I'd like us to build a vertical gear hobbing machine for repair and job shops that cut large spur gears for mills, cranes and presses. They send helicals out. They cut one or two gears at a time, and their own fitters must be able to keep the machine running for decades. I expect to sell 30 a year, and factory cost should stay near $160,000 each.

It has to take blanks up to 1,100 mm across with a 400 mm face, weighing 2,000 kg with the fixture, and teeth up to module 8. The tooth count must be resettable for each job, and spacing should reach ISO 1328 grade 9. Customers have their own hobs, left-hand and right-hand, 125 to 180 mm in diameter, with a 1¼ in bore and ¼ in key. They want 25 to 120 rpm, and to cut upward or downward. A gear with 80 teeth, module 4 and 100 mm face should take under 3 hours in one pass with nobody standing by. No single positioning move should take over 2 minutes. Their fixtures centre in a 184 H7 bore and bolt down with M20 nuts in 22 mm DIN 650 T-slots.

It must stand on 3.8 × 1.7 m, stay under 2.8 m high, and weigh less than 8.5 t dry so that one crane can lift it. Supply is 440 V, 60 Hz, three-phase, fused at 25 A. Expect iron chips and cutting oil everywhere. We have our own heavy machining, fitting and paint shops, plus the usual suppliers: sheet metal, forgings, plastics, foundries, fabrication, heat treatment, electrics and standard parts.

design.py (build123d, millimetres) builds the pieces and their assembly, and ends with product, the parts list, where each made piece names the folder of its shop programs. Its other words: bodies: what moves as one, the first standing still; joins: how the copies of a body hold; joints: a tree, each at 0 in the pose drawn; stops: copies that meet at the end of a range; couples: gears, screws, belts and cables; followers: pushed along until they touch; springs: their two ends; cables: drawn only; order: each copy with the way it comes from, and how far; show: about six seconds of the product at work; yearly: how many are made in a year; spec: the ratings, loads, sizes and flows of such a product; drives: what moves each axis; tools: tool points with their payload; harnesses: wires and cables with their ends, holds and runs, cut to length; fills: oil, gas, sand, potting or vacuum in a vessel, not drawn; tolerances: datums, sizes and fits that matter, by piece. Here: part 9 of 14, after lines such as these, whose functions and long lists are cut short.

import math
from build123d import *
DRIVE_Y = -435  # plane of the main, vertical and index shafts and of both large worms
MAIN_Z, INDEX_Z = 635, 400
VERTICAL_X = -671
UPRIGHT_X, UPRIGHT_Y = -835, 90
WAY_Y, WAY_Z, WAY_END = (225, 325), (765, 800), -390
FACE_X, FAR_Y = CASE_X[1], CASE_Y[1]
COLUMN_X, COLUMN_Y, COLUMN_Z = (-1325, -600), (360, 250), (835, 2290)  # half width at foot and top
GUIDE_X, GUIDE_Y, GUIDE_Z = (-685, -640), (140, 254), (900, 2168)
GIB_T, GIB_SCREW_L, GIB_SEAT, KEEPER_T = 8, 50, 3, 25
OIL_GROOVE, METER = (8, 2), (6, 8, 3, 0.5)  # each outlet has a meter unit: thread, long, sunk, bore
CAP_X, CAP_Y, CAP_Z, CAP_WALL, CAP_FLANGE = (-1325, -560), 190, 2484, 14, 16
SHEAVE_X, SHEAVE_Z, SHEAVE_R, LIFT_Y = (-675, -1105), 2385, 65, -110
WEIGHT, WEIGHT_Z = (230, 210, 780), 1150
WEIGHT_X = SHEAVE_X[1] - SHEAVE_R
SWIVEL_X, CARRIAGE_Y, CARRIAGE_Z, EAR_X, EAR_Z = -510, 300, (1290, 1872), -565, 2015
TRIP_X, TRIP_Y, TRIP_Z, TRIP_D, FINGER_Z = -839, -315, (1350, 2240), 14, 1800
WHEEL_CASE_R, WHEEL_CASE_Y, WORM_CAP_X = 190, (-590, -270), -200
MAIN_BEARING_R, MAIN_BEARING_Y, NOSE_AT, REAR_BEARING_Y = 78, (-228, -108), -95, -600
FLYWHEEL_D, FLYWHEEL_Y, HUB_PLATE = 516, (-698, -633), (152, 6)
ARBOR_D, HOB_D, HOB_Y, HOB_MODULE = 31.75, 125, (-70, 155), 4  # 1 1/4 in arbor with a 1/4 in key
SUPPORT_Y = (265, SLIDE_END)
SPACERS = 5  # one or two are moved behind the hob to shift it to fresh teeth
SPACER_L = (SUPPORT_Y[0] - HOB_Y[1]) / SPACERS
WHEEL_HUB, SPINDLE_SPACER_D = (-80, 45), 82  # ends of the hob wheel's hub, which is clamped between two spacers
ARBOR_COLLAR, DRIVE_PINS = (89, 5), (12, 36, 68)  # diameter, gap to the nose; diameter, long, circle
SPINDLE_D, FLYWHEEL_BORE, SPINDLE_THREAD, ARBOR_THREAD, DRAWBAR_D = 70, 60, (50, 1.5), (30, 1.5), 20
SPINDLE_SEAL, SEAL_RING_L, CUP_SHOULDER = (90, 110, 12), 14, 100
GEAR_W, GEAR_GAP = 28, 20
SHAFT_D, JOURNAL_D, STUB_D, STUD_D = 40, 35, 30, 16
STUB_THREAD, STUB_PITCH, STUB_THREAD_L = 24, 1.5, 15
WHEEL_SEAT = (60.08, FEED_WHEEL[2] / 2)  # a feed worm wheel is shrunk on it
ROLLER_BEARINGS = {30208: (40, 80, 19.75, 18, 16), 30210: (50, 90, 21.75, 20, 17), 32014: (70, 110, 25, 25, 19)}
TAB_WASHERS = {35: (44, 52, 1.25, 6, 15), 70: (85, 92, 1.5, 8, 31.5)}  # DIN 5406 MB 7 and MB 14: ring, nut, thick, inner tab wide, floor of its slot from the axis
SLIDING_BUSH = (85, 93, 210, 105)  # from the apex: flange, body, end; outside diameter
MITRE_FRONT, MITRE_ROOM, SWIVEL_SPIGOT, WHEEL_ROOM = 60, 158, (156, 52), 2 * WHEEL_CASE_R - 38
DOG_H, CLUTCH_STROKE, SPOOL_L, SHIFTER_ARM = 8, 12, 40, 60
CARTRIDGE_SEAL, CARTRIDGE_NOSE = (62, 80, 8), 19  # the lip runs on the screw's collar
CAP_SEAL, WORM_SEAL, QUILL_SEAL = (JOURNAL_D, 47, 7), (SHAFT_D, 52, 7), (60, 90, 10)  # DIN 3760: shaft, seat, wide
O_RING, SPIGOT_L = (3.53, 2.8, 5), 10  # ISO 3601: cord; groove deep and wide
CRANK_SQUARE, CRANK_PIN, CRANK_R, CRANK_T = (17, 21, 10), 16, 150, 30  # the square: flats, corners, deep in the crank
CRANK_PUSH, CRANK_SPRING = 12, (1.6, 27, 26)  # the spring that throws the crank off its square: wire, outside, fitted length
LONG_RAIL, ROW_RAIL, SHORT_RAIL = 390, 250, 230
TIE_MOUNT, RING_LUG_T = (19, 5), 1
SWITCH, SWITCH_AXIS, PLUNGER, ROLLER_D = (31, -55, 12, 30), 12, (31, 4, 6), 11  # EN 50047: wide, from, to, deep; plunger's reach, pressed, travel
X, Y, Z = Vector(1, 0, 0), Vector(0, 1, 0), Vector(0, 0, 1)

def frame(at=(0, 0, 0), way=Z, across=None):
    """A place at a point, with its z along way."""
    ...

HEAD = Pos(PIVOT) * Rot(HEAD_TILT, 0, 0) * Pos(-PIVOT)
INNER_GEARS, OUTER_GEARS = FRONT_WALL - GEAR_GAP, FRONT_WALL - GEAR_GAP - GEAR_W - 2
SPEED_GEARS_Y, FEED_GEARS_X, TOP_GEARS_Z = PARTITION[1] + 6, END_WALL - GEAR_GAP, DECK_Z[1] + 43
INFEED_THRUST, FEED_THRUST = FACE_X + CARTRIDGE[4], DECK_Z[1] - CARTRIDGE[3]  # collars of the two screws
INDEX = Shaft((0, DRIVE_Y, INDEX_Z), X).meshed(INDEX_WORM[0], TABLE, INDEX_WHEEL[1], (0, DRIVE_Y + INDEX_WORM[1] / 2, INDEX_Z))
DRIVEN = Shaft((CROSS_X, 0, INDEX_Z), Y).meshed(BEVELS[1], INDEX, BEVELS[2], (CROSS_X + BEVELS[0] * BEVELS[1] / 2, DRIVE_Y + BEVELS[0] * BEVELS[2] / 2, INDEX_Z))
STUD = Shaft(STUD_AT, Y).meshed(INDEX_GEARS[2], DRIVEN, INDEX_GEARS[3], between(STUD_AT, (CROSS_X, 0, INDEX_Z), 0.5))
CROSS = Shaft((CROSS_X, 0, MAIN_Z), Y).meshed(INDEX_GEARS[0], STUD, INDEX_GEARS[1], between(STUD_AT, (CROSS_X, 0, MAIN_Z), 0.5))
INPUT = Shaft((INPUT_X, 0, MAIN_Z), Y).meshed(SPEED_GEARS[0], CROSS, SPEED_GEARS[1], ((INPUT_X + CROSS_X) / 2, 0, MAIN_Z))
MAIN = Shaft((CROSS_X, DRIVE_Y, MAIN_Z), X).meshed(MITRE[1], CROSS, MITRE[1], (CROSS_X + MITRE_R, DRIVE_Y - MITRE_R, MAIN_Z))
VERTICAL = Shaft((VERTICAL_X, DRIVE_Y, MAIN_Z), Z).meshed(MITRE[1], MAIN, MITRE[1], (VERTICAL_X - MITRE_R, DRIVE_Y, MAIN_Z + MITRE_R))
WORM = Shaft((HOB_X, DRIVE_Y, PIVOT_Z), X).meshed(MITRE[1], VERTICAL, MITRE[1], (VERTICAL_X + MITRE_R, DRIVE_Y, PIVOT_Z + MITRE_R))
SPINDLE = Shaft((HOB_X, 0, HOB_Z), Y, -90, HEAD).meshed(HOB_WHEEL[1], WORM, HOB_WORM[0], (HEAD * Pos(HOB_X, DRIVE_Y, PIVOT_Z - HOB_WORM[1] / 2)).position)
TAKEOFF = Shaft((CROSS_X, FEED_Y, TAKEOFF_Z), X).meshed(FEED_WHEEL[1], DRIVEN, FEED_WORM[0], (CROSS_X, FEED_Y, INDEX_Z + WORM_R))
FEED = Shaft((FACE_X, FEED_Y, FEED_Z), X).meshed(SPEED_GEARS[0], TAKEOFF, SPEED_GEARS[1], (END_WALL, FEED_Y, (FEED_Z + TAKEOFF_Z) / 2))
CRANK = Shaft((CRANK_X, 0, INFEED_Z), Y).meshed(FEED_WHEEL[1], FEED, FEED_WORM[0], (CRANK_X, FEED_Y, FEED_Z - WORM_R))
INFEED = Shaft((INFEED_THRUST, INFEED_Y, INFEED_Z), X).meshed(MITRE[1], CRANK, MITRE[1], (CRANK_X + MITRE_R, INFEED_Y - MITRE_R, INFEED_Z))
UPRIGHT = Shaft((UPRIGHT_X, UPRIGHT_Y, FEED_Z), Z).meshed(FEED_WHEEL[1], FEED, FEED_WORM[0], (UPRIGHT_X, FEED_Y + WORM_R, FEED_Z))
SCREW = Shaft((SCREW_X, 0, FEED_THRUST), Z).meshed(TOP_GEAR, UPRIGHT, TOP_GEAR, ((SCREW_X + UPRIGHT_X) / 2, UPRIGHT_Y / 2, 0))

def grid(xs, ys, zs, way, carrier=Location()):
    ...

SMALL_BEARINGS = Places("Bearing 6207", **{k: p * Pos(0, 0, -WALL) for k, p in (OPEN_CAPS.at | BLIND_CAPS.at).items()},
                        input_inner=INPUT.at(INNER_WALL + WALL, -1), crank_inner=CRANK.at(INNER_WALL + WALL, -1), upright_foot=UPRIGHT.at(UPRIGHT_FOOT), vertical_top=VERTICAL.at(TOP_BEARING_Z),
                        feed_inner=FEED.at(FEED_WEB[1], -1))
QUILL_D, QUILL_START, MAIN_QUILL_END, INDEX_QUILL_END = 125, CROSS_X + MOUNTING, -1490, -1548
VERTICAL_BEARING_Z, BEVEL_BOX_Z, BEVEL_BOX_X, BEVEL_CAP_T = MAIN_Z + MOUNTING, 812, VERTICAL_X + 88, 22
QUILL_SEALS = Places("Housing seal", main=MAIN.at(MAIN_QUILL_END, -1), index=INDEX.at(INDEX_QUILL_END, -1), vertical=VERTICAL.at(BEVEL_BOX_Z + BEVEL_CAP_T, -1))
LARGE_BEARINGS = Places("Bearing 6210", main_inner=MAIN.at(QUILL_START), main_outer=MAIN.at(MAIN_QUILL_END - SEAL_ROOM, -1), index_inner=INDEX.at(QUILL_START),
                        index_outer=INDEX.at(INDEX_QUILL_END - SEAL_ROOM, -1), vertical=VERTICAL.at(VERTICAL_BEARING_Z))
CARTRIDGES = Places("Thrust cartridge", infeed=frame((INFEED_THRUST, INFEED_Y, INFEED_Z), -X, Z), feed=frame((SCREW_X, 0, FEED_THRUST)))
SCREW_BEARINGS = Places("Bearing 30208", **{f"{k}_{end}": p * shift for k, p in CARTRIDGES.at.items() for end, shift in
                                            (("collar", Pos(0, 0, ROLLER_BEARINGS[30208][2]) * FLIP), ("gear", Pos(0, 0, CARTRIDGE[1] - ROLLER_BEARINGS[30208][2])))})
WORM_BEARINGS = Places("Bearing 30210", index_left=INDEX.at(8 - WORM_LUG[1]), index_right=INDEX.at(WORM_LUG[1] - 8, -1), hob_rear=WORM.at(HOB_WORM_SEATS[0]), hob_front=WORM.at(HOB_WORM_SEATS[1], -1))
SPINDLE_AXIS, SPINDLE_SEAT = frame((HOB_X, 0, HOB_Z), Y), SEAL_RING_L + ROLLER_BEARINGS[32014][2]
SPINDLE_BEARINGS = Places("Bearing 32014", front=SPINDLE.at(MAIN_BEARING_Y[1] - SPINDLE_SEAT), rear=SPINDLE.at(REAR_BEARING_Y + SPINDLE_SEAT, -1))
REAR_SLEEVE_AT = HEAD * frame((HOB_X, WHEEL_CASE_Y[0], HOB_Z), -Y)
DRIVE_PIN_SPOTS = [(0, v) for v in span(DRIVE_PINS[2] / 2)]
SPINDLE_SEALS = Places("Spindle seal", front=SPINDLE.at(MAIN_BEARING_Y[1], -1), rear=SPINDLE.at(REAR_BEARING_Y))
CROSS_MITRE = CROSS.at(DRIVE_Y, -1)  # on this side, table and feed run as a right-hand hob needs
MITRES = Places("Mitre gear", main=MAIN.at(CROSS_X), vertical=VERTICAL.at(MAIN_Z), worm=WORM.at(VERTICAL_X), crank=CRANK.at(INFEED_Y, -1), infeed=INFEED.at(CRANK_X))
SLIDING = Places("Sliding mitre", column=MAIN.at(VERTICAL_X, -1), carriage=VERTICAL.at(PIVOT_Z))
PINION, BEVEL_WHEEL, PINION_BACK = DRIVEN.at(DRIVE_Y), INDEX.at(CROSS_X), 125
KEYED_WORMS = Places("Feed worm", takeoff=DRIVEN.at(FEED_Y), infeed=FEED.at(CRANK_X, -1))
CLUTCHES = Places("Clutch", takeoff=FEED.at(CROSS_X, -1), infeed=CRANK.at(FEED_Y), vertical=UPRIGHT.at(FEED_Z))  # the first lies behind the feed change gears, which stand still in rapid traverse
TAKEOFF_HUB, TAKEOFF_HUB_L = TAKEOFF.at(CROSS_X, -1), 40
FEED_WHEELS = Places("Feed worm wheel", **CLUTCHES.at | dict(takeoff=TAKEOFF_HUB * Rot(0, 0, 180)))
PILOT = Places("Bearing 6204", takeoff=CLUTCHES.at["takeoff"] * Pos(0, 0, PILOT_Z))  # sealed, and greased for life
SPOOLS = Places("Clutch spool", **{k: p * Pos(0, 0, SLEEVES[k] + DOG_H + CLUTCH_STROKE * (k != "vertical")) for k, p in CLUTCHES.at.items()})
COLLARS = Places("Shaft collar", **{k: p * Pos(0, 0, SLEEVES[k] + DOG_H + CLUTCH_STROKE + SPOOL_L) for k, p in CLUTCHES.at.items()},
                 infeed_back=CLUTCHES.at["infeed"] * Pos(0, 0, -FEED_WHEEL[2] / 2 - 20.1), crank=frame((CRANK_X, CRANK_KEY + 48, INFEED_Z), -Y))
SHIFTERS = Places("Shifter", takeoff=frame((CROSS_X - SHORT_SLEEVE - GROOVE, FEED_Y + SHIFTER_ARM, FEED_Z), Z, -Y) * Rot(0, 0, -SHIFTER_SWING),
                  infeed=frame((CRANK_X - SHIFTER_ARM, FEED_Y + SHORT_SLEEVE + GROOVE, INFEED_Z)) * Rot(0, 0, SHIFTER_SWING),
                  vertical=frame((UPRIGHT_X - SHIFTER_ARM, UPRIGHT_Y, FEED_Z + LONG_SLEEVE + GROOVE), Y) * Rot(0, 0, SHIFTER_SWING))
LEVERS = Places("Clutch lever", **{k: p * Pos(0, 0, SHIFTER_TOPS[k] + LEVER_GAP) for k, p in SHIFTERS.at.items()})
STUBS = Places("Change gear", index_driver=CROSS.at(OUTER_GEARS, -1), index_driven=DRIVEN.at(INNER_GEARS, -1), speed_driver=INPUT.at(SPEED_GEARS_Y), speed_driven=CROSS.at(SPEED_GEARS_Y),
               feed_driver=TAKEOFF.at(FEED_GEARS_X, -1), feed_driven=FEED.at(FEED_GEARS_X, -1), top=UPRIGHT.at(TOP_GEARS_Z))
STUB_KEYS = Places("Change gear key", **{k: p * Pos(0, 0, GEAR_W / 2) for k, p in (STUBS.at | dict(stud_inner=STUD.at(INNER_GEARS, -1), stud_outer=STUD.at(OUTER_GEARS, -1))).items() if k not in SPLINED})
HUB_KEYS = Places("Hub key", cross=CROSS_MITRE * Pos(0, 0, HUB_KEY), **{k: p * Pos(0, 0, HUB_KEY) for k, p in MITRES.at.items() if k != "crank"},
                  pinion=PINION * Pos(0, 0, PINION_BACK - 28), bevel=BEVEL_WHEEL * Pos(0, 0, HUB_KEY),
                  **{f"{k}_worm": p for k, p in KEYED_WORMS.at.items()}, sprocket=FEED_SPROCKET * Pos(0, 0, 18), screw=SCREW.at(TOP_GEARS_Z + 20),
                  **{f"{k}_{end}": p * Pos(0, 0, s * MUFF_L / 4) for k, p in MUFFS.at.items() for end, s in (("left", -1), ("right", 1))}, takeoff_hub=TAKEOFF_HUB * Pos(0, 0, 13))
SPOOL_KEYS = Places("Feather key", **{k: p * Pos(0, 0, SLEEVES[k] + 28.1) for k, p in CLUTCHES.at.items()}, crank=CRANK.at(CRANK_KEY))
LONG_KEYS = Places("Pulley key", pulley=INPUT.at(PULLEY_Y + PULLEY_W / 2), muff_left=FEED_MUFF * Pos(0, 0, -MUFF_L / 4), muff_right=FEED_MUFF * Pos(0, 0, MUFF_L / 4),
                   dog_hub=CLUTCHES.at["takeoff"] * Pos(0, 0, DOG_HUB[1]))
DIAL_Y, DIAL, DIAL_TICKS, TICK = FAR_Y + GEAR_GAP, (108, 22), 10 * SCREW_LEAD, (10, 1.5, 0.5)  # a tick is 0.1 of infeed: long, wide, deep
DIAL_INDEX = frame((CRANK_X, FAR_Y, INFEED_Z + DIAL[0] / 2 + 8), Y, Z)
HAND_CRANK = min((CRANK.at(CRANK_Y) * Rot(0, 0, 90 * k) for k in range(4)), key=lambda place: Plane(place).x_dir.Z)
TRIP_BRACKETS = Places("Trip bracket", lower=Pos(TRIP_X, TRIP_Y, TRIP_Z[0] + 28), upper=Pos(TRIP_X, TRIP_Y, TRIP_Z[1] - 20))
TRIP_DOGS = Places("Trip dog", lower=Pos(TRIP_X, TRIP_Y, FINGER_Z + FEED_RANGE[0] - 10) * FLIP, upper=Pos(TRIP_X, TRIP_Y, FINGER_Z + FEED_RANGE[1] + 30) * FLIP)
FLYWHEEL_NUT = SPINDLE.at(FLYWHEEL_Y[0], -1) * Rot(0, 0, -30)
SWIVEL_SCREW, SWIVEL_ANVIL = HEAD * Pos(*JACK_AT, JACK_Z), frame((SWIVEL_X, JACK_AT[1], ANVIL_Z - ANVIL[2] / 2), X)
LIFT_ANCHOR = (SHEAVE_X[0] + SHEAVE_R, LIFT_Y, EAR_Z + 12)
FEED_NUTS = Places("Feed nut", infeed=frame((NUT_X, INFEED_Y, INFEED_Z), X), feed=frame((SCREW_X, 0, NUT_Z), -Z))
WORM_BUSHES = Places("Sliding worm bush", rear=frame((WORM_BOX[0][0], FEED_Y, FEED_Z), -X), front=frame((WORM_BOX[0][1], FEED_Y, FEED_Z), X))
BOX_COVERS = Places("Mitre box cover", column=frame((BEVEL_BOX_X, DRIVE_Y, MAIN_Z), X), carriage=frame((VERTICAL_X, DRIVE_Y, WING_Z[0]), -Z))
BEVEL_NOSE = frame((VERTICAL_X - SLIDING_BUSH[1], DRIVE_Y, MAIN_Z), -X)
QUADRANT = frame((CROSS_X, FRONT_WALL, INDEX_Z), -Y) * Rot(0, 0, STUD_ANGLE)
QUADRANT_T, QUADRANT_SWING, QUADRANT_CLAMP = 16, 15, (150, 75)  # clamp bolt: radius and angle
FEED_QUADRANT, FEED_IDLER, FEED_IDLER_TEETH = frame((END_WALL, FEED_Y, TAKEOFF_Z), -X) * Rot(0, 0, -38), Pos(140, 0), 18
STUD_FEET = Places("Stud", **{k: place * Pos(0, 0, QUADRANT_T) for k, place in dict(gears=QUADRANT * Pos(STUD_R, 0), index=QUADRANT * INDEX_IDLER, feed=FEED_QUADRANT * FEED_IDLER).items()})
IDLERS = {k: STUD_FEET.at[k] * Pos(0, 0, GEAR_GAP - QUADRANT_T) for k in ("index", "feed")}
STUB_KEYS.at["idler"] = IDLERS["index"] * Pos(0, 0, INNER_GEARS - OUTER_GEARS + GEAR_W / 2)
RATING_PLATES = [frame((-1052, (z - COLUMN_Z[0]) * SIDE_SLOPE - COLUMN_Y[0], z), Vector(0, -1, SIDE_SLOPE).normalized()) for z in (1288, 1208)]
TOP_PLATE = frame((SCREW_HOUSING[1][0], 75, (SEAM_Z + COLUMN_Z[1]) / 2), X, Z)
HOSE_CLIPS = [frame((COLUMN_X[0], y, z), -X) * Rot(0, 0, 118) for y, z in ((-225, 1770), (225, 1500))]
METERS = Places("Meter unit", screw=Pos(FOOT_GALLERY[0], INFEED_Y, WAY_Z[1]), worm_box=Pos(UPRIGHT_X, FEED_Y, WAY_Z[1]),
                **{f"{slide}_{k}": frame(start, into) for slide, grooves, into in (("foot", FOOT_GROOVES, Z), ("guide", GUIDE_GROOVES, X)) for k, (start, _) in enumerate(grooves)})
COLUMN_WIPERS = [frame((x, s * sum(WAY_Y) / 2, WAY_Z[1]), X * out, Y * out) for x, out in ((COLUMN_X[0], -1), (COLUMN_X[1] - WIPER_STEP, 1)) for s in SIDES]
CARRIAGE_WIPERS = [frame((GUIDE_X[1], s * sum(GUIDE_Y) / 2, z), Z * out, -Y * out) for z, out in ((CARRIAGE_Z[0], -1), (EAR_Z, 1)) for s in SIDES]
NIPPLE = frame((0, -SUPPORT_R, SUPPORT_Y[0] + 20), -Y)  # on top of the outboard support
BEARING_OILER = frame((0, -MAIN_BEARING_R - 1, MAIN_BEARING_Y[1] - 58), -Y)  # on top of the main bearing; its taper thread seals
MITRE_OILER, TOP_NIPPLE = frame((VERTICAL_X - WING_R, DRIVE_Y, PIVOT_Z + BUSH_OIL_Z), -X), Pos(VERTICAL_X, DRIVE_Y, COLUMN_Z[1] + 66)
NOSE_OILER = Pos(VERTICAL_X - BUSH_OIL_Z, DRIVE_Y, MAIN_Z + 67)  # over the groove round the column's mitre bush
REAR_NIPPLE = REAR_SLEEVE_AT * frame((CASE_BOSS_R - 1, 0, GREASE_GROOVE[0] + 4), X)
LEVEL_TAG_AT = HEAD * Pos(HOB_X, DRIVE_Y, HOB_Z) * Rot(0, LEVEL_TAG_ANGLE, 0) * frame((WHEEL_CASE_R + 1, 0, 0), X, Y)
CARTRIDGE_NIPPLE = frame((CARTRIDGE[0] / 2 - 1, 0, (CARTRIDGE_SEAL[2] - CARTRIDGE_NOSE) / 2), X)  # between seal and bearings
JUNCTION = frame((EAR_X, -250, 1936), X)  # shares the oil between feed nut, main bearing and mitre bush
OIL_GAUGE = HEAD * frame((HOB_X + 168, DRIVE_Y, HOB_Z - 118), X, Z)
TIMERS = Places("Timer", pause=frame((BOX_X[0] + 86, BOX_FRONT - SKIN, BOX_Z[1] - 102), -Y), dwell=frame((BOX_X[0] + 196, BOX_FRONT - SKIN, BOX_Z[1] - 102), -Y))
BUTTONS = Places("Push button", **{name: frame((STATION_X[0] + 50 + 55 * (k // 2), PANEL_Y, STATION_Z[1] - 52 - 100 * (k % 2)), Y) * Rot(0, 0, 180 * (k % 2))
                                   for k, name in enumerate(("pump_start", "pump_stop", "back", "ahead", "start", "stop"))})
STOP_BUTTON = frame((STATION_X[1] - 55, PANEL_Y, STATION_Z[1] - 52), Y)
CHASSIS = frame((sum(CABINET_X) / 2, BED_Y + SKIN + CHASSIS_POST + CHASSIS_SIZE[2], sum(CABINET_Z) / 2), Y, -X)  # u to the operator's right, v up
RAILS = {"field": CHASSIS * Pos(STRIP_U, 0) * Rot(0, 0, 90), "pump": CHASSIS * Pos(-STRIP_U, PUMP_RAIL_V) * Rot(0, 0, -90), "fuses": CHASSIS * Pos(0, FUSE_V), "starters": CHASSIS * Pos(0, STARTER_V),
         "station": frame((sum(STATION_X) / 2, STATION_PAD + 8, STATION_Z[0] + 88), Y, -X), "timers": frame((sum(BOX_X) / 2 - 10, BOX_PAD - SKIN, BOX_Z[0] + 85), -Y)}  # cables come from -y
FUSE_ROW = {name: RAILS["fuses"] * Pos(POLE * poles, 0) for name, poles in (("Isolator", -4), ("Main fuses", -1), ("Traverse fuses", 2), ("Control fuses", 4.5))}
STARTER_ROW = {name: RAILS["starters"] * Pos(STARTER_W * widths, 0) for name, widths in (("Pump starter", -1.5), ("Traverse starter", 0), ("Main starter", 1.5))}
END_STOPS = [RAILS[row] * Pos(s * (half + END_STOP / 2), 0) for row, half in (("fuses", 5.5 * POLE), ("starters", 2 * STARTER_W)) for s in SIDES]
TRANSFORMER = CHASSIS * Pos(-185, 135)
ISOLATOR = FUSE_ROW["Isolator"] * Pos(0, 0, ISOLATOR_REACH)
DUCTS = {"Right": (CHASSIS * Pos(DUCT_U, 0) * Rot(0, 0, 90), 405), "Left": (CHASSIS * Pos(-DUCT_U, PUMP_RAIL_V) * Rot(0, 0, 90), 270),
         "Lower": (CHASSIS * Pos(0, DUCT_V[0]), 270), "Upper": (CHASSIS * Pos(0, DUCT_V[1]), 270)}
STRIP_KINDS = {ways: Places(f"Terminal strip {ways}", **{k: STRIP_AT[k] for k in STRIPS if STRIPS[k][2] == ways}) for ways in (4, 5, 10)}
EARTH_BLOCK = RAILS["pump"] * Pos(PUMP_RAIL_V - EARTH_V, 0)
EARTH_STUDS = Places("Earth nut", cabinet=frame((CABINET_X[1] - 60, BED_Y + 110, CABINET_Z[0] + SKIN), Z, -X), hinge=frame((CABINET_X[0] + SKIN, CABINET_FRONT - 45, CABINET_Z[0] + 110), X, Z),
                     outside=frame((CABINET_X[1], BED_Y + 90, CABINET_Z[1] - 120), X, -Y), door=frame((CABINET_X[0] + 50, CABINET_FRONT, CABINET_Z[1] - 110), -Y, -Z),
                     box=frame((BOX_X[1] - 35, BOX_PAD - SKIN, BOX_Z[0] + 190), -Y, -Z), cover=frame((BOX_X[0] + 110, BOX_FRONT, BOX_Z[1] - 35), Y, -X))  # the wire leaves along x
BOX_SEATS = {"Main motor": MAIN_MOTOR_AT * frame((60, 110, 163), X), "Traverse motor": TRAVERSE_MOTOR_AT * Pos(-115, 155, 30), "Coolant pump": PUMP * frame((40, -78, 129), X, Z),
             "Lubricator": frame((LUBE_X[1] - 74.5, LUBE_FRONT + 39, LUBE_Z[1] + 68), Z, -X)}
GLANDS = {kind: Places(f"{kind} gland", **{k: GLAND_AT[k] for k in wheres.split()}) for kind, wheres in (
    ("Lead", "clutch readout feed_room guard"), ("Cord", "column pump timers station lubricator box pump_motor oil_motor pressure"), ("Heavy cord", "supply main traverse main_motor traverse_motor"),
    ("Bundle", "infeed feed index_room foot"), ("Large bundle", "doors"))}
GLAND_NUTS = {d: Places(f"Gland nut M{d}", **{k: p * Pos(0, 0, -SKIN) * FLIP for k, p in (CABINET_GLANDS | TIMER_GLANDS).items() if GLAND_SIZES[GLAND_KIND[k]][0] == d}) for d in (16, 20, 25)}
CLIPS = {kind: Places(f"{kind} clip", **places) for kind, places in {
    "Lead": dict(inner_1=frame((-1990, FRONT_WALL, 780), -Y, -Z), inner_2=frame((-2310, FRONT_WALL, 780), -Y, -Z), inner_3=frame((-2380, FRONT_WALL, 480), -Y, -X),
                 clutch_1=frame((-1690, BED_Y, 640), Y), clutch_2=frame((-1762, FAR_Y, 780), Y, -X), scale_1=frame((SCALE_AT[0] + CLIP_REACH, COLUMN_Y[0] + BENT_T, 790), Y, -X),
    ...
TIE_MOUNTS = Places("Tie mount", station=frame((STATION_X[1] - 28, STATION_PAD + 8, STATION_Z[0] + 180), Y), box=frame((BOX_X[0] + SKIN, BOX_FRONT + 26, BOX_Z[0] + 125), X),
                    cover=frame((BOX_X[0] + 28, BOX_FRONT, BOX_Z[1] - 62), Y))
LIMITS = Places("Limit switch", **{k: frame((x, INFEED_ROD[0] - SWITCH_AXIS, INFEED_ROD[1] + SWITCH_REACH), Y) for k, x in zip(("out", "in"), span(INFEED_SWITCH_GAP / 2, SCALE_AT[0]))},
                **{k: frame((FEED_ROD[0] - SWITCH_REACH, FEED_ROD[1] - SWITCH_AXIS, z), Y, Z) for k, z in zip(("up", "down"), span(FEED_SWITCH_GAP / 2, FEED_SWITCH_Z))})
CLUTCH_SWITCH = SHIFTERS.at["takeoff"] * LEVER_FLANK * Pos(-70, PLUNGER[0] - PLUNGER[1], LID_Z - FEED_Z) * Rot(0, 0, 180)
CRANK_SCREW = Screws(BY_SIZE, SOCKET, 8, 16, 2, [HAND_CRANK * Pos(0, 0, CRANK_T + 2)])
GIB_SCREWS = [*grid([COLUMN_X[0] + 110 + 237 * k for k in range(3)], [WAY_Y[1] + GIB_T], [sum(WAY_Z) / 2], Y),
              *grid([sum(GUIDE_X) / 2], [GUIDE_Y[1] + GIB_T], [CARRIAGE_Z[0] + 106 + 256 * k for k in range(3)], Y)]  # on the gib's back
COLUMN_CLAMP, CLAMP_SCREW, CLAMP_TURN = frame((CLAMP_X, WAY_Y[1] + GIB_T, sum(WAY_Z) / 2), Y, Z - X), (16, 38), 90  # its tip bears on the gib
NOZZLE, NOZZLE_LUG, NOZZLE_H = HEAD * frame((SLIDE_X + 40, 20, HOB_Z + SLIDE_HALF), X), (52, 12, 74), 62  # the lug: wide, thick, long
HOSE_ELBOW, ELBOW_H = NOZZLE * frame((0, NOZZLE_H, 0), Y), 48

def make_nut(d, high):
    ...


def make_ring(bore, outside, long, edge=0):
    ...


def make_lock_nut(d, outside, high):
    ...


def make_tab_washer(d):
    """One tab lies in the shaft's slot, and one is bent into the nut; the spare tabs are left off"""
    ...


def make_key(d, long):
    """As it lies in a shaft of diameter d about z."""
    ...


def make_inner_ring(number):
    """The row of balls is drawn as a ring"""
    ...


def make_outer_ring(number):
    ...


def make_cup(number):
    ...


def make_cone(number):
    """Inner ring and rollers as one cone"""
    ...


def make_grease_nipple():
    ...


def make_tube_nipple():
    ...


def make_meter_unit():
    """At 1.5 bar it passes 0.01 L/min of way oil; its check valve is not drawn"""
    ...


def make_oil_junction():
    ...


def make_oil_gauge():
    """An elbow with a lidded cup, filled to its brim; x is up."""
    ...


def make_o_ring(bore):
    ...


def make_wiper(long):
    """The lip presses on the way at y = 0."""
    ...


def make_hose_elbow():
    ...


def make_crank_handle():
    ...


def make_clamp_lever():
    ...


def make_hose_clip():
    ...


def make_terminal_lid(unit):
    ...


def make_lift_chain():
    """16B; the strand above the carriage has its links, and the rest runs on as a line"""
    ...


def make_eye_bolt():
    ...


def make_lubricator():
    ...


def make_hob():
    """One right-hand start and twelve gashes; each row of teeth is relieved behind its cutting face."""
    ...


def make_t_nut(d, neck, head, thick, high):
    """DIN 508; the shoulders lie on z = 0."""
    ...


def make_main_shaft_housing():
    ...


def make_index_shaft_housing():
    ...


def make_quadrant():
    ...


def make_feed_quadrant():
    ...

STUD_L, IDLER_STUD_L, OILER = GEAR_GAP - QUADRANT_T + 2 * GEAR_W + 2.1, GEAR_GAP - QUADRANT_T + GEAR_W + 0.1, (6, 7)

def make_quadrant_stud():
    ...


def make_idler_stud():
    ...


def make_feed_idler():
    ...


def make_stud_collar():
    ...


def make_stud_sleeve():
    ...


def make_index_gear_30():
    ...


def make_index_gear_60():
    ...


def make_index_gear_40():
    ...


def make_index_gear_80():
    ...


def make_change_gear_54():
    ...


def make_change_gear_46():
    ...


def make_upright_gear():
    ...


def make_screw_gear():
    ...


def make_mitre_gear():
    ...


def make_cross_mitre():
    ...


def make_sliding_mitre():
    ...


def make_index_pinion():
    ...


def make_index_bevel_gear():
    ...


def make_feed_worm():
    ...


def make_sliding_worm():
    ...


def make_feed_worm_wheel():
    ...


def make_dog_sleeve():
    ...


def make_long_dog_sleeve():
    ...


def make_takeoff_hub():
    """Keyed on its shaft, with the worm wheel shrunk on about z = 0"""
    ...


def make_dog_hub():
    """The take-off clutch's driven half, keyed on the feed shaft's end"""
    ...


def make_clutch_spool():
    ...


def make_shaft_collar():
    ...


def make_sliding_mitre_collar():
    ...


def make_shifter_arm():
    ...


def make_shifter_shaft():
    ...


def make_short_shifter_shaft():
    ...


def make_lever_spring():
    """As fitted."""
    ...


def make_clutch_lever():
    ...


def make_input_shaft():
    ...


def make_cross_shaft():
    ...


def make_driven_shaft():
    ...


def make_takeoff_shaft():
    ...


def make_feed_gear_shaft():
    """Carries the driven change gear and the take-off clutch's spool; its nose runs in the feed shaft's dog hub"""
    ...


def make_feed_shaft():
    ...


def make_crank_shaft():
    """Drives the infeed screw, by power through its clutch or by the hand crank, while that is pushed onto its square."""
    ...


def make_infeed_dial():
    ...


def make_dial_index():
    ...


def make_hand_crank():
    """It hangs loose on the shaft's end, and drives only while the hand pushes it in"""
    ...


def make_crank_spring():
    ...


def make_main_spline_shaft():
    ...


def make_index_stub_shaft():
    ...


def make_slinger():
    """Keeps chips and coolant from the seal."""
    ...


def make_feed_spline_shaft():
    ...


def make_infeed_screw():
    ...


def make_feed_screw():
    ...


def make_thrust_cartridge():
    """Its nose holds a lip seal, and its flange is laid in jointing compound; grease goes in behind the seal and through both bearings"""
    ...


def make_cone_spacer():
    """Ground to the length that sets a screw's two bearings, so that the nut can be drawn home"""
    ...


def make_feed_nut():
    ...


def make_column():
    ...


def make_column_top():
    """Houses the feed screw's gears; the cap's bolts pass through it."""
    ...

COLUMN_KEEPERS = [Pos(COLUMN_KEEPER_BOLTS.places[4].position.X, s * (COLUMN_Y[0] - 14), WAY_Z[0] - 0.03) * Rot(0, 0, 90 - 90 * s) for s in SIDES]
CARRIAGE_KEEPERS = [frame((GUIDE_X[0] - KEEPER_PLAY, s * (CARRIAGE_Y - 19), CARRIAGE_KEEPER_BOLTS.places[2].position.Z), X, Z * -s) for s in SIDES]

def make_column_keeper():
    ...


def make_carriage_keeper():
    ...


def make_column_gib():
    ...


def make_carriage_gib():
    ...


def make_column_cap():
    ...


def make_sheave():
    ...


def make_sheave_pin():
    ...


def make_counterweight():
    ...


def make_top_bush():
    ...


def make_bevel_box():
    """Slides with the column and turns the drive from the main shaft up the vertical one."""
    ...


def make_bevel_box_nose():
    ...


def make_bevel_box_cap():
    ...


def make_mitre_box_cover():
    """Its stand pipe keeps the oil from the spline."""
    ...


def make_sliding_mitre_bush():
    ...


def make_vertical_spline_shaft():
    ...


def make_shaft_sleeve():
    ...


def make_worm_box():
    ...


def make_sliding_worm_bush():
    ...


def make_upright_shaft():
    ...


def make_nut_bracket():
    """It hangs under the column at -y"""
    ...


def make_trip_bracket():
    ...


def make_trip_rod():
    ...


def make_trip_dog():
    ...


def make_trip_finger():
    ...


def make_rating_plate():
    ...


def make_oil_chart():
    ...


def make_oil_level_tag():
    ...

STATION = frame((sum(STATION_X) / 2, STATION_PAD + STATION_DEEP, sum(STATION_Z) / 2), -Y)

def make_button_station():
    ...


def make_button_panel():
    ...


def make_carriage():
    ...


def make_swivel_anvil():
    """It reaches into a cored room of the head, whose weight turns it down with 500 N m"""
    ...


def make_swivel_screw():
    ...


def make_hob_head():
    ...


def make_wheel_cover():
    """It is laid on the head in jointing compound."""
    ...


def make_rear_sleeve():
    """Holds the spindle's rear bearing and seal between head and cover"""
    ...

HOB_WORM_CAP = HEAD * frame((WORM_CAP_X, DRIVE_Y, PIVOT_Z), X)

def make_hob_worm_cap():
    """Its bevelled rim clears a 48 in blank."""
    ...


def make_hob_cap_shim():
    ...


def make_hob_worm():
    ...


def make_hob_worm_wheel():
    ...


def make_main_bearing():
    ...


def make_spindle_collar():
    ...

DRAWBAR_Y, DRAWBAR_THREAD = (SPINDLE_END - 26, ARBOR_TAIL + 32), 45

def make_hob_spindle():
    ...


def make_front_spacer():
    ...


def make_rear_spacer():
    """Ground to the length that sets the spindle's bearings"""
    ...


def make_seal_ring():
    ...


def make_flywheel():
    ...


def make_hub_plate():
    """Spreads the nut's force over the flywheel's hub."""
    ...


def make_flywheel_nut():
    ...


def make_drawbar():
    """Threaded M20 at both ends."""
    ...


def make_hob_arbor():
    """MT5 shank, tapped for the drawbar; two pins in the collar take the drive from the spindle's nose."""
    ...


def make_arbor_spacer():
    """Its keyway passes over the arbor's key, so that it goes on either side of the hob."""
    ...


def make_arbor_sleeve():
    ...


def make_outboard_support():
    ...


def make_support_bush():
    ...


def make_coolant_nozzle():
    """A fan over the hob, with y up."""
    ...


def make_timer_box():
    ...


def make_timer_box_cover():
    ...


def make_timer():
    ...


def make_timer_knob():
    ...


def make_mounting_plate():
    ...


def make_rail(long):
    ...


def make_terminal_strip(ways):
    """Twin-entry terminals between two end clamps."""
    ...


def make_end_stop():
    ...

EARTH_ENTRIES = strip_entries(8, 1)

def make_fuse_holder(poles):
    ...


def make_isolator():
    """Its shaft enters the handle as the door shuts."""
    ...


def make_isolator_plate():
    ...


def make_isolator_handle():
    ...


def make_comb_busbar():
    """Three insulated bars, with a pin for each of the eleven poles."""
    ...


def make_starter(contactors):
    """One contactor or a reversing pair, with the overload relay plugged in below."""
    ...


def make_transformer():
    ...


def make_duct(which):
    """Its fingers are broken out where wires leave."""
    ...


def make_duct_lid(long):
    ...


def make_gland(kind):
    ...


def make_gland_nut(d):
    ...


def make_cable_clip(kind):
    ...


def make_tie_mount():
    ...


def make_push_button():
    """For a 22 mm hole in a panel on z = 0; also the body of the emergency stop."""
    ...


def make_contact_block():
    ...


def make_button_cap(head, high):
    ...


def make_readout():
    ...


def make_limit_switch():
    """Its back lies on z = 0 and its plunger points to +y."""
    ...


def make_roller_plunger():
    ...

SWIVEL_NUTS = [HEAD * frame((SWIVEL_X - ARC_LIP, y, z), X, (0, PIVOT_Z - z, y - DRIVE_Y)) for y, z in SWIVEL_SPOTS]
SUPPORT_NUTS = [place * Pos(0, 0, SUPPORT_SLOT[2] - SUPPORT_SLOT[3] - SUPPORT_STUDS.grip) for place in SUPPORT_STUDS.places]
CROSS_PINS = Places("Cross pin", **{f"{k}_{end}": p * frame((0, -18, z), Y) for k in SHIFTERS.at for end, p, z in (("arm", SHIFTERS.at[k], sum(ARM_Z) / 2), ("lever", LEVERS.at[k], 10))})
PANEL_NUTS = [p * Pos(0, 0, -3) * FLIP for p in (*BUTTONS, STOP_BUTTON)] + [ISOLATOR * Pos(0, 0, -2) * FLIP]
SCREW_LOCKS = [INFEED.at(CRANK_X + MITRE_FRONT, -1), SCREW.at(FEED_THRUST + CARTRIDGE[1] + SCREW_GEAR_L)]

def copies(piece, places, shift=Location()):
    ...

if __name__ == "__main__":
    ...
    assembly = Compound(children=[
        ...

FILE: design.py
        *copies(make_ring(*QUILL_SEAL), QUILL_SEALS),  # Housing seal
        frame((FACE_X, DRIVE_Y, MAIN_Z), X) * make_main_shaft_housing(),  # Main shaft housing-1
        frame((FACE_X, DRIVE_Y, INDEX_Z), X) * make_index_shaft_housing(),  # Index shaft housing-1
        INPUT.place * make_input_shaft(),  # Input shaft-1
        CROSS.place * make_cross_shaft(),  # Cross shaft-1
        DRIVEN.place * make_driven_shaft(),  # Driven shaft-1
        TAKEOFF.place * make_takeoff_shaft(),  # Takeoff shaft-1
        FEED.place * make_feed_shaft(),  # Feed shaft-1
        CRANK.place * make_crank_shaft(),  # Crank shaft-1
        CRANK.at(DIAL_Y) * make_infeed_dial(),  # Infeed dial-1
        DIAL_INDEX * make_dial_index(),  # Dial index-1
        HAND_CRANK * make_hand_crank(),  # Hand crank-1
        HAND_CRANK * Pos(CRANK_R, 0, CRANK_T) * make_crank_handle(),  # Crank handle-1
        HAND_CRANK * Pos(0, 0, -CRANK_SPRING[2]) * make_crank_spring(),  # Crank spring-1
        HAND_CRANK * Pos(0, 0, CRANK_T) * make_ring(8.4, 24, CRANK_SCREW.grip),  # Crank washer-1
        MAIN.place * make_main_spline_shaft(),  # Main spline shaft-1
        BEVEL_WHEEL * make_index_stub_shaft(),  # Index stub shaft-1

        INDEX.at(INDEX_QUILL_END + 3) * make_slinger(),  # Slinger-1
        FEED.place * make_feed_spline_shaft(),  # Feed spline shaft-1
        INFEED.at(INFEED_THRUST, -1) * make_infeed_screw(),  # Infeed screw-1
        QUADRANT * make_quadrant(),  # Quadrant-1
        FEED_QUADRANT * make_feed_quadrant(),  # Feed quadrant-1
        *copies(make_quadrant_stud(), [STUD_FEET.at["gears"], STUD_FEET.at["index"]]),  # Quadrant stud
        STUD_FEET.at["feed"] * make_idler_stud(),  # Idler stud-1
        IDLERS["feed"] * make_feed_idler(),  # Feed idler-1
        *copies(make_stud_collar(), STUD_FEET),  # Stud collar
        *copies(make_ring(3, *OILER), [foot * Pos(0, 0, long + 15 - OILER[1]) for foot, long in zip(STUD_FEET, (STUD_L, STUD_L, IDLER_STUD_L))]),  # Stud oiler
        *copies(make_stud_sleeve(), [STUD.at(INNER_GEARS, -1), IDLERS["index"]]),  # Stud sleeve
        STUBS.at["index_driver"] * make_index_gear_30(),  # Index gear 30-1
        STUD.at(OUTER_GEARS, -1) * make_index_gear_60(),  # Index gear 60-1
        *copies(make_index_gear_40(), [STUD.at(INNER_GEARS, -1), IDLERS["index"] * Pos(0, 0, INNER_GEARS - OUTER_GEARS)]),  # Index gear 40
        STUBS.at["index_driven"] * make_index_gear_80(),  # Index gear 80-1
        *copies(make_change_gear_54(), [STUBS.at["speed_driver"], STUBS.at["feed_driven"]]),  # Change gear 54
        *copies(make_change_gear_46(), [STUBS.at["speed_driven"], STUBS.at["feed_driver"]]),  # Change gear 46
        *copies(make_ring(25, 44, 4), STUBS, Pos(0, 0, GEAR_W)),  # Change gear washer
        *copies(make_nut(STUB_THREAD, 12), STUBS, Pos(0, 0, GEAR_W + 4)),  # Change gear nut
        CROSS_MITRE * make_cross_mitre(),  # Cross mitre-1
        *copies(make_mitre_gear(), MITRES),  # Mitre gear
        PINION * make_index_pinion(),  # Index pinion-1
        BEVEL_WHEEL * make_index_bevel_gear(),  # Index bevel gear-1
        *copies(make_feed_worm(), KEYED_WORMS),  # Feed worm
        *copies(make_feed_worm_wheel(), FEED_WHEELS),  # Feed worm wheel
        CLUTCHES.at["infeed"] * make_dog_sleeve(),  # Dog sleeve-1
        CLUTCHES.at["takeoff"] * make_dog_hub(),  # Dog hub-1
        TAKEOFF_HUB * make_takeoff_hub(),  # Takeoff hub-1
        FEED.place * make_feed_gear_shaft(),  # Feed gear shaft-1
        CLUTCHES.at["vertical"] * make_long_dog_sleeve(),  # Long dog sleeve-1
        *copies(make_clutch_spool(), SPOOLS),  # Clutch spool
        *copies(make_shaft_collar(), COLLARS),  # Shaft collar
        *copies(make_shifter_arm(), SHIFTERS),  # Shifter arm
        *copies(make_ring(0, 12, 28, 1.2), SHIFTERS, Pos(SHIFTER_ARM, 0, 28)),  # Shifter pin
        SHIFTERS.at["takeoff"] * make_short_shifter_shaft(),  # Short shifter shaft-1
        *copies(make_shifter_shaft(), [SHIFTERS.at["infeed"], SHIFTERS.at["vertical"]]),  # Shifter shaft
        *copies(make_clutch_lever(), LEVERS),  # Clutch lever
        *copies(make_lever_spring(), LEVERS),  # Clutch lever spring
        *copies(make_ring(0, 6, 36, 0.6), CROSS_PINS),  # Cross pin
        *copies(make_thrust_cartridge(), CARTRIDGES),  # Thrust cartridge
        *copies(make_ring(*CARTRIDGE_SEAL), CARTRIDGES, Pos(0, 0, -CARTRIDGE_NOSE)),  # Cartridge seal
        *copies(make_tab_washer(35), SCREW_LOCKS),  # Screw tab washer
        *copies(make_lock_nut(35, 52, 8), SCREW_LOCKS, Pos(0, 0, TAB_WASHERS[35][2])),  # Screw lock nut
        *copies(make_cone_spacer(), CARTRIDGES, Pos(0, 0, ROLLER_BEARINGS[30208][3])),  # Cone spacer
        *copies(make_feed_nut(), FEED_NUTS),  # Feed nut

        Location() * make_column(),  # Column-1
        *copies(make_column_keeper(), COLUMN_KEEPERS),  # Column keeper
        GIB_SCREWS[1] * Pos(0, 0, -GIB_T) * make_column_gib(),  # Column gib-1
        *copies(make_wiper(WAY_Y[1] - WAY_Y[0] - 1), COLUMN_WIPERS),  # Column wiper
        COLUMN_CLAMP * make_clamp_lever(),  # Clamp lever-1
        Location() * make_column_top(),  # Column top-1
        Location() * make_column_cap(),  # Column cap-1
        *copies(make_sheave(), grid(SHEAVE_X, [LIFT_Y], [SHEAVE_Z], Y)),  # Sheave
        *copies(make_sheave_pin(), grid(SHEAVE_X, [-CAP_Y - 12], [SHEAVE_Z], Y)),  # Sheave pin
        Pos(WEIGHT_X, LIFT_Y, WEIGHT_Z) * make_counterweight(),  # Counterweight-1
        Pos(WEIGHT_X, LIFT_Y, WEIGHT_Z + WEIGHT[2]) * make_eye_bolt(),  # Eye bolt-1
        Pos(LIFT_ANCHOR) * make_lift_chain(),  # Lift chain-1
        Pos(LIFT_ANCHOR) * frame((0, -18, 0), Y) * make_ring(0, 8, 36, 0.8),  # Chain pin-1
        Pos(VERTICAL_X, DRIVE_Y, COLUMN_Z[1]) * make_top_bush(),  # Top bush-1
        Location() * make_bevel_box(),  # Bevel box-1
        BEVEL_NOSE * make_bevel_box_nose(),  # Bevel box nose-1
        Pos(VERTICAL_X, DRIVE_Y, BEVEL_BOX_Z) * make_bevel_box_cap(),  # Bevel box cap-1
        *copies(make_mitre_box_cover(), BOX_COVERS),  # Mitre box cover
        *copies(make_o_ring(MITRE_ROOM), [*BOX_COVERS, BEVEL_NOSE], Pos(0, 0, -SPIGOT_L / 2)),  # Cover O-ring
        *copies(make_sliding_mitre(), SLIDING),  # Sliding mitre
        *copies(make_sliding_mitre_bush(), SLIDING, Rot(0, 0, -90)),  # Sliding mitre bush
        *copies(make_sliding_mitre_collar(), SLIDING, Pos(0, 0, SLIDING_BUSH[2] + 0.1)),  # Sliding mitre collar
        VERTICAL.place * make_vertical_spline_shaft(),  # Vertical spline shaft-1
        VERTICAL.at(BEVEL_BOX_Z + 24) * make_shaft_sleeve(),  # Shaft sleeve-1
        Location() * make_worm_box(),  # Worm box-1
        FEED.at(UPRIGHT_X) * make_sliding_worm(),  # Sliding worm-1
        *copies(make_sliding_worm_bush(), WORM_BUSHES),  # Sliding worm bush
        UPRIGHT.place * make_upright_shaft(),  # Upright shaft-1
        STUBS.at["top"] * make_upright_gear(),  # Upright gear-1
        SCREW.at(TOP_GEARS_Z) * make_screw_gear(),  # Screw gear-1
        SCREW.place * make_feed_screw(),  # Feed screw-1
        FEED_NUTS.at["infeed"] * make_nut_bracket(),  # Nut bracket-1
        *copies(make_trip_bracket(), TRIP_BRACKETS),  # Trip bracket
        Pos(TRIP_X, TRIP_Y, TRIP_Z[0]) * make_trip_rod(),  # Trip rod-1
        *copies(make_trip_dog(), TRIP_DOGS),  # Trip dog
        *copies(make_rating_plate(), [RATING_PLATES[0], TOP_PLATE]),  # Rating plate
        LEVEL_TAG_AT * make_oil_level_tag(),  # Oil level tag-1
        RATING_PLATES[1] * make_oil_chart(),  # Oil chart-1
        Location() * make_lubricator(),  # Lubricator-1
        Location() * make_timer_box(),  # Timer box-1
        Location() * make_timer_box_cover(),  # Timer box cover-1
        *copies(make_timer(), TIMERS),  # Timer
        *copies(make_timer_knob(), TIMERS, Rot(0, 0, -50)),  # Timer knob
        STATION * make_button_station(),  # Button station-1
        Location() * make_button_panel(),  # Button panel-1
        *copies(make_push_button(), BUTTONS),  # Push button
        *copies(make_contact_block(), BUTTONS),  # Push button contacts
        *copies(make_button_cap(18, 14), [BUTTONS.at["pump_start"], BUTTONS.at["start"]]),  # Start button
        *copies(make_button_cap(18, 17), [BUTTONS.at["pump_stop"], BUTTONS.at["stop"]]),  # Stop button
        *copies(make_button_cap(18, 14), [BUTTONS.at["back"], BUTTONS.at["ahead"]]),  # Traverse button
        STOP_BUTTON * make_push_button(),  # Emergency stop-1
        STOP_BUTTON * make_contact_block(),  # Emergency stop contacts-1
        STOP_BUTTON * make_button_cap(40, 30),  # Emergency stop head-1
        *copies(make_ring(22, 29, 6), PANEL_NUTS),  # Panel nut
        Location() * make_readout(),  # Readout-1

        Location() * make_carriage(),  # Carriage-1
        *copies(make_carriage_keeper(), CARRIAGE_KEEPERS),  # Carriage keeper
        GIB_SCREWS[4] * Pos(0, 0, -GIB_T) * Rot(0, 0, 90) * make_carriage_gib(),  # Carriage gib-1
        *copies(make_wiper(GUIDE_Y[1] - GUIDE_Y[0]), CARRIAGE_WIPERS),  # Carriage wiper
        Location() * make_trip_finger(),  # Trip finger-1
        JUNCTION * make_oil_junction(),  # Oil junction-1
        SWIVEL_ANVIL * make_swivel_anvil(),  # Swivel anvil-1
        SWIVEL_SCREW * make_swivel_screw(),  # Swivel screw-1
        HEAD * make_hob_head(),  # Hob head-1
        *copies(make_t_nut(16, 17.6, 28, 10, 20), SWIVEL_NUTS),  # Swivel T-nut
        HEAD * make_wheel_cover(),  # Wheel cover-1
        OIL_GAUGE * make_oil_gauge(),  # Oil gauge-1
        REAR_SLEEVE_AT * make_rear_sleeve(),  # Rear sleeve-1
        WORM.at(SWIVEL_X - 15) * make_o_ring(SWIVEL_SPIGOT[0]),  # Swivel O-ring-1
        HOB_WORM_CAP * make_hob_worm_cap(),  # Hob worm cap-1
        HOB_WORM_CAP * make_hob_cap_shim(),  # Hob cap shim-1
        WORM.place * make_hob_worm(),  # Hob worm-1
        SPINDLE.at(DRIVE_Y) * make_hob_worm_wheel(),  # Hob worm wheel-1
        HEAD * SPINDLE_AXIS * make_main_bearing(),  # Main bearing-1
        HEAD * SPINDLE_AXIS * BEARING_OILER * make_tube_nipple(),  # Tube nipple-1
        MITRE_OILER * make_tube_nipple(),  # Tube nipple-2
        NOSE_OILER * make_tube_nipple(),  # Meter nipple-1
        *copies(make_meter_unit(), METERS, Pos(0, 0, METER[2])),  # Meter unit
        SPINDLE.at(WHEEL_CASE_Y[1]) * make_spindle_collar(),  # Spindle collar-1
        SPINDLE.place * make_hob_spindle(),  # Hob spindle-1
        *copies(make_ring(*SPINDLE_SEAL), SPINDLE_SEALS),  # Spindle seal
        SPINDLE.at(REAR_BEARING_Y) * make_seal_ring(),  # Seal ring-1
        SPINDLE.at(DRIVE_Y + WHEEL_HUB[1]) * make_front_spacer(),  # Front spacer-1
        SPINDLE.at(DRIVE_Y + WHEEL_HUB[0], -1) * make_rear_spacer(),  # Rear spacer-1
        SPINDLE.at(REAR_BEARING_Y, -1) * make_tab_washer(SPINDLE_D),  # Spindle tab washer-1
        SPINDLE.at(REAR_BEARING_Y - TAB_WASHERS[SPINDLE_D][2], -1) * make_lock_nut(SPINDLE_D, 92, 12),  # Spindle lock nut-1
        SPINDLE.at(FLYWHEEL_Y[0]) * make_flywheel(),  # Flywheel-1
        SPINDLE.at(FLYWHEEL_Y[0]) * make_hub_plate(),  # Hub plate-1
        FLYWHEEL_NUT * make_flywheel_nut(),  # Flywheel nut-1
        SPINDLE.at(DRAWBAR_Y[0]) * make_drawbar(),  # Drawbar-1
        SPINDLE.place * make_hob_arbor(),  # Hob arbor-1
        *copies(make_ring(0, *DRIVE_PINS[:2], 1.2), [SPINDLE.at(HOB_Y[0] - 0.5, -1) * Pos(spot) for spot in DRIVE_PIN_SPOTS]),  # Drive pin
        SPINDLE.at(HOB_Y[0]) * make_hob(),  # Hob-1
        *copies(make_arbor_spacer(), [SPINDLE.at(HOB_Y[1] + k * SPACER_L) for k in range(SPACERS)]),  # Arbor spacer
        SPINDLE.at(SUPPORT_Y[0]) * make_arbor_sleeve(),  # Arbor sleeve-1
        SPINDLE.at(SUPPORT_Y[1] + 1) * make_nut(ARBOR_THREAD[0], 15),  # Arbor nut-1
        HEAD * SPINDLE_AXIS * make_outboard_support(),  # Outboard support-1
        HEAD * SPINDLE_AXIS * make_support_bush(),  # Support bush-1
        *copies(make_t_nut(12, 13.7, 22, 8, 14), [*(foot * Pos(0, 0, 9 - QUADRANT_T) for foot in STUD_FEET), *SUPPORT_NUTS]),  # T-nut M12
        HEAD * SPINDLE_AXIS * NIPPLE * make_grease_nipple(),  # Grease nipple-1
        TOP_NIPPLE * make_grease_nipple(),  # Grease nipple-2
        REAR_NIPPLE * make_grease_nipple(),  # Grease nipple-3
        CARTRIDGES.at["infeed"] * CARTRIDGE_NIPPLE * make_grease_nipple(),  # Grease nipple-4
        CARTRIDGES.at["feed"] * CARTRIDGE_NIPPLE * make_grease_nipple(),  # Grease nipple-5
        NOZZLE * make_coolant_nozzle(),  # Coolant nozzle-1
        HOSE_ELBOW * make_hose_elbow(),  # Hose elbow-1
        *copies(make_hose_clip(), HOSE_CLIPS),  # Hose clip

        *copies(make_inner_ring(6207), SMALL_BEARINGS),  # Bearing 6207 inner
        *copies(make_outer_ring(6207), SMALL_BEARINGS),  # Bearing 6207 outer
        *copies(make_inner_ring(6210), LARGE_BEARINGS),  # Bearing 6210 inner
        *copies(make_outer_ring(6210), LARGE_BEARINGS),  # Bearing 6210 outer
        *copies(make_inner_ring(6204), PILOT),  # Bearing 6204 inner
        *copies(make_outer_ring(6204), PILOT),  # Bearing 6204 outer
        *copies(make_cone(30208), SCREW_BEARINGS),  # Bearing 30208 inner
        *copies(make_cup(30208), SCREW_BEARINGS),  # Bearing 30208 outer
        *copies(make_cone(30210), WORM_BEARINGS),  # Bearing 30210 inner
        *copies(make_cup(30210), WORM_BEARINGS),  # Bearing 30210 outer
        *copies(make_cone(32014), SPINDLE_BEARINGS),  # Bearing 32014 inner
        *copies(make_cup(32014), SPINDLE_BEARINGS),  # Bearing 32014 outer
        *copies(make_key(SHAFT_D, 36), HUB_KEYS),  # Hub key
        *copies(make_key(STUB_D, 22), STUB_KEYS),  # Change gear key
        *copies(make_key(STUB_D, 40), LONG_KEYS),  # Pulley key
        *copies(make_key(SHAFT_D, 56), SPOOL_KEYS),  # Feather key
        *copies(make_key(WHEEL_SEAT[0], 22), FEED_WHEELS),  # Feed worm wheel key
        SPINDLE.at(DRIVE_Y) * make_key(70, 70),  # Wheel key-1
        SPINDLE.at(sum(FLYWHEEL_Y) / 2) * make_key(60, 50),  # Flywheel key-1
        SPINDLE.at(sum(HOB_Y) / 2) * make_key(ARBOR_D, 200),  # Arbor key-1
        CHASSIS * make_mounting_plate(),  # Mounting plate-1
        RAILS["field"] * make_rail(LONG_RAIL),  # Long rail-1
        *copies(make_rail(ROW_RAIL), [RAILS["fuses"], RAILS["starters"]]),  # Row rail
        *copies(make_rail(SHORT_RAIL), [RAILS["pump"], RAILS["station"], RAILS["timers"]]),  # Short rail
        DUCTS["Right"][0] * make_duct("Right"),  # Right duct-1
        DUCTS["Left"][0] * make_duct("Left"),  # Left duct-1
        DUCTS["Lower"][0] * make_duct("Lower"),  # Lower duct-1
        DUCTS["Upper"][0] * make_duct("Upper"),  # Upper duct-1

        DUCTS["Right"][0] * make_duct_lid(DUCTS["Right"][1] - 5),  # Long duct lid-1
        *copies(make_duct_lid(DUCTS["Left"][1] - 5), [DUCTS[k][0] for k in ("Left", "Lower", "Upper")]),  # Short duct lid
        FUSE_ROW["Isolator"] * make_isolator(),  # Isolator-1
        ISOLATOR * make_isolator_plate(),  # Isolator plate-1
        ISOLATOR * make_isolator_handle(),  # Isolator handle-1
        FUSE_ROW["Main fuses"] * make_fuse_holder(3),  # Main fuses-1
        FUSE_ROW["Traverse fuses"] * make_fuse_holder(3),  # Traverse fuses-1
        FUSE_ROW["Control fuses"] * make_fuse_holder(2),  # Control fuses-1
        RAILS["fuses"] * make_comb_busbar(),  # Comb busbar-1
        STARTER_ROW["Main starter"] * make_starter(1),  # Main starter-1
        STARTER_ROW["Traverse starter"] * make_starter(2),  # Traverse starter-1
        STARTER_ROW["Pump starter"] * make_starter(1),  # Pump starter-1
        *copies(make_end_stop(), END_STOPS),  # Rail end stop
        TRANSFORMER * make_transformer(),  # Control transformer-1
        *copies(make_terminal_strip(4), STRIP_KINDS[4]),  # Terminal strip 4
        *copies(make_terminal_strip(5), STRIP_KINDS[5]),  # Terminal strip 5
        *copies(make_terminal_strip(10), STRIP_KINDS[10]),  # Terminal strip 10
        EARTH_BLOCK * make_terminal_strip(len(EARTH_ENTRIES)),  # Earth block-1
        *copies(make_nut(6, 5.2), EARTH_STUDS, Pos(0, 0, RING_LUG_T)),  # Earth nut
        *copies(make_gland("Lead"), GLANDS["Lead"]),  # Lead gland
        *copies(make_gland("Cord"), GLANDS["Cord"]),  # Cord gland
        *copies(make_gland("Heavy cord"), GLANDS["Heavy cord"]),  # Heavy cord gland
        *copies(make_gland("Bundle"), GLANDS["Bundle"]),  # Bundle gland
        *copies(make_gland("Large bundle"), GLANDS["Large bundle"]),  # Large bundle gland
        *copies(make_gland_nut(16), GLAND_NUTS[16]),  # Gland nut M16
        *copies(make_gland_nut(20), GLAND_NUTS[20]),  # Gland nut M20
        *copies(make_gland_nut(25), GLAND_NUTS[25]),  # Gland nut M25
        *copies(make_cable_clip("Lead"), CLIPS["Lead"]),  # Lead clip
        *copies(make_cable_clip("Cord"), CLIPS["Cord"]),  # Cord clip
        *copies(make_cable_clip("Heavy cord"), CLIPS["Heavy cord"]),  # Heavy cord clip
        *copies(make_cable_clip("Bundle"), CLIPS["Bundle"]),  # Bundle clip
        BOX_SEATS["Main motor"] * make_terminal_lid("Main motor"),  # Main motor lid-1
        BOX_SEATS["Traverse motor"] * make_terminal_lid("Traverse motor"),  # Traverse motor lid-1
        BOX_SEATS["Coolant pump"] * make_terminal_lid("Coolant pump"),  # Coolant pump lid-1
        BOX_SEATS["Lubricator"] * make_terminal_lid("Lubricator"),  # Lubricator lid-1
        *copies(make_tie_mount(), TIE_MOUNTS),  # Tie mount
        *copies(make_limit_switch(), LIMITS),  # Limit switch
        *copies(make_roller_plunger(), LIMITS),  # Limit switch plunger
        CLUTCH_SWITCH * make_limit_switch(),  # Clutch switch-1
        CLUTCH_SWITCH * Pos(0, -PLUNGER[1]) * make_roller_plunger(),  # Clutch switch plunger-1
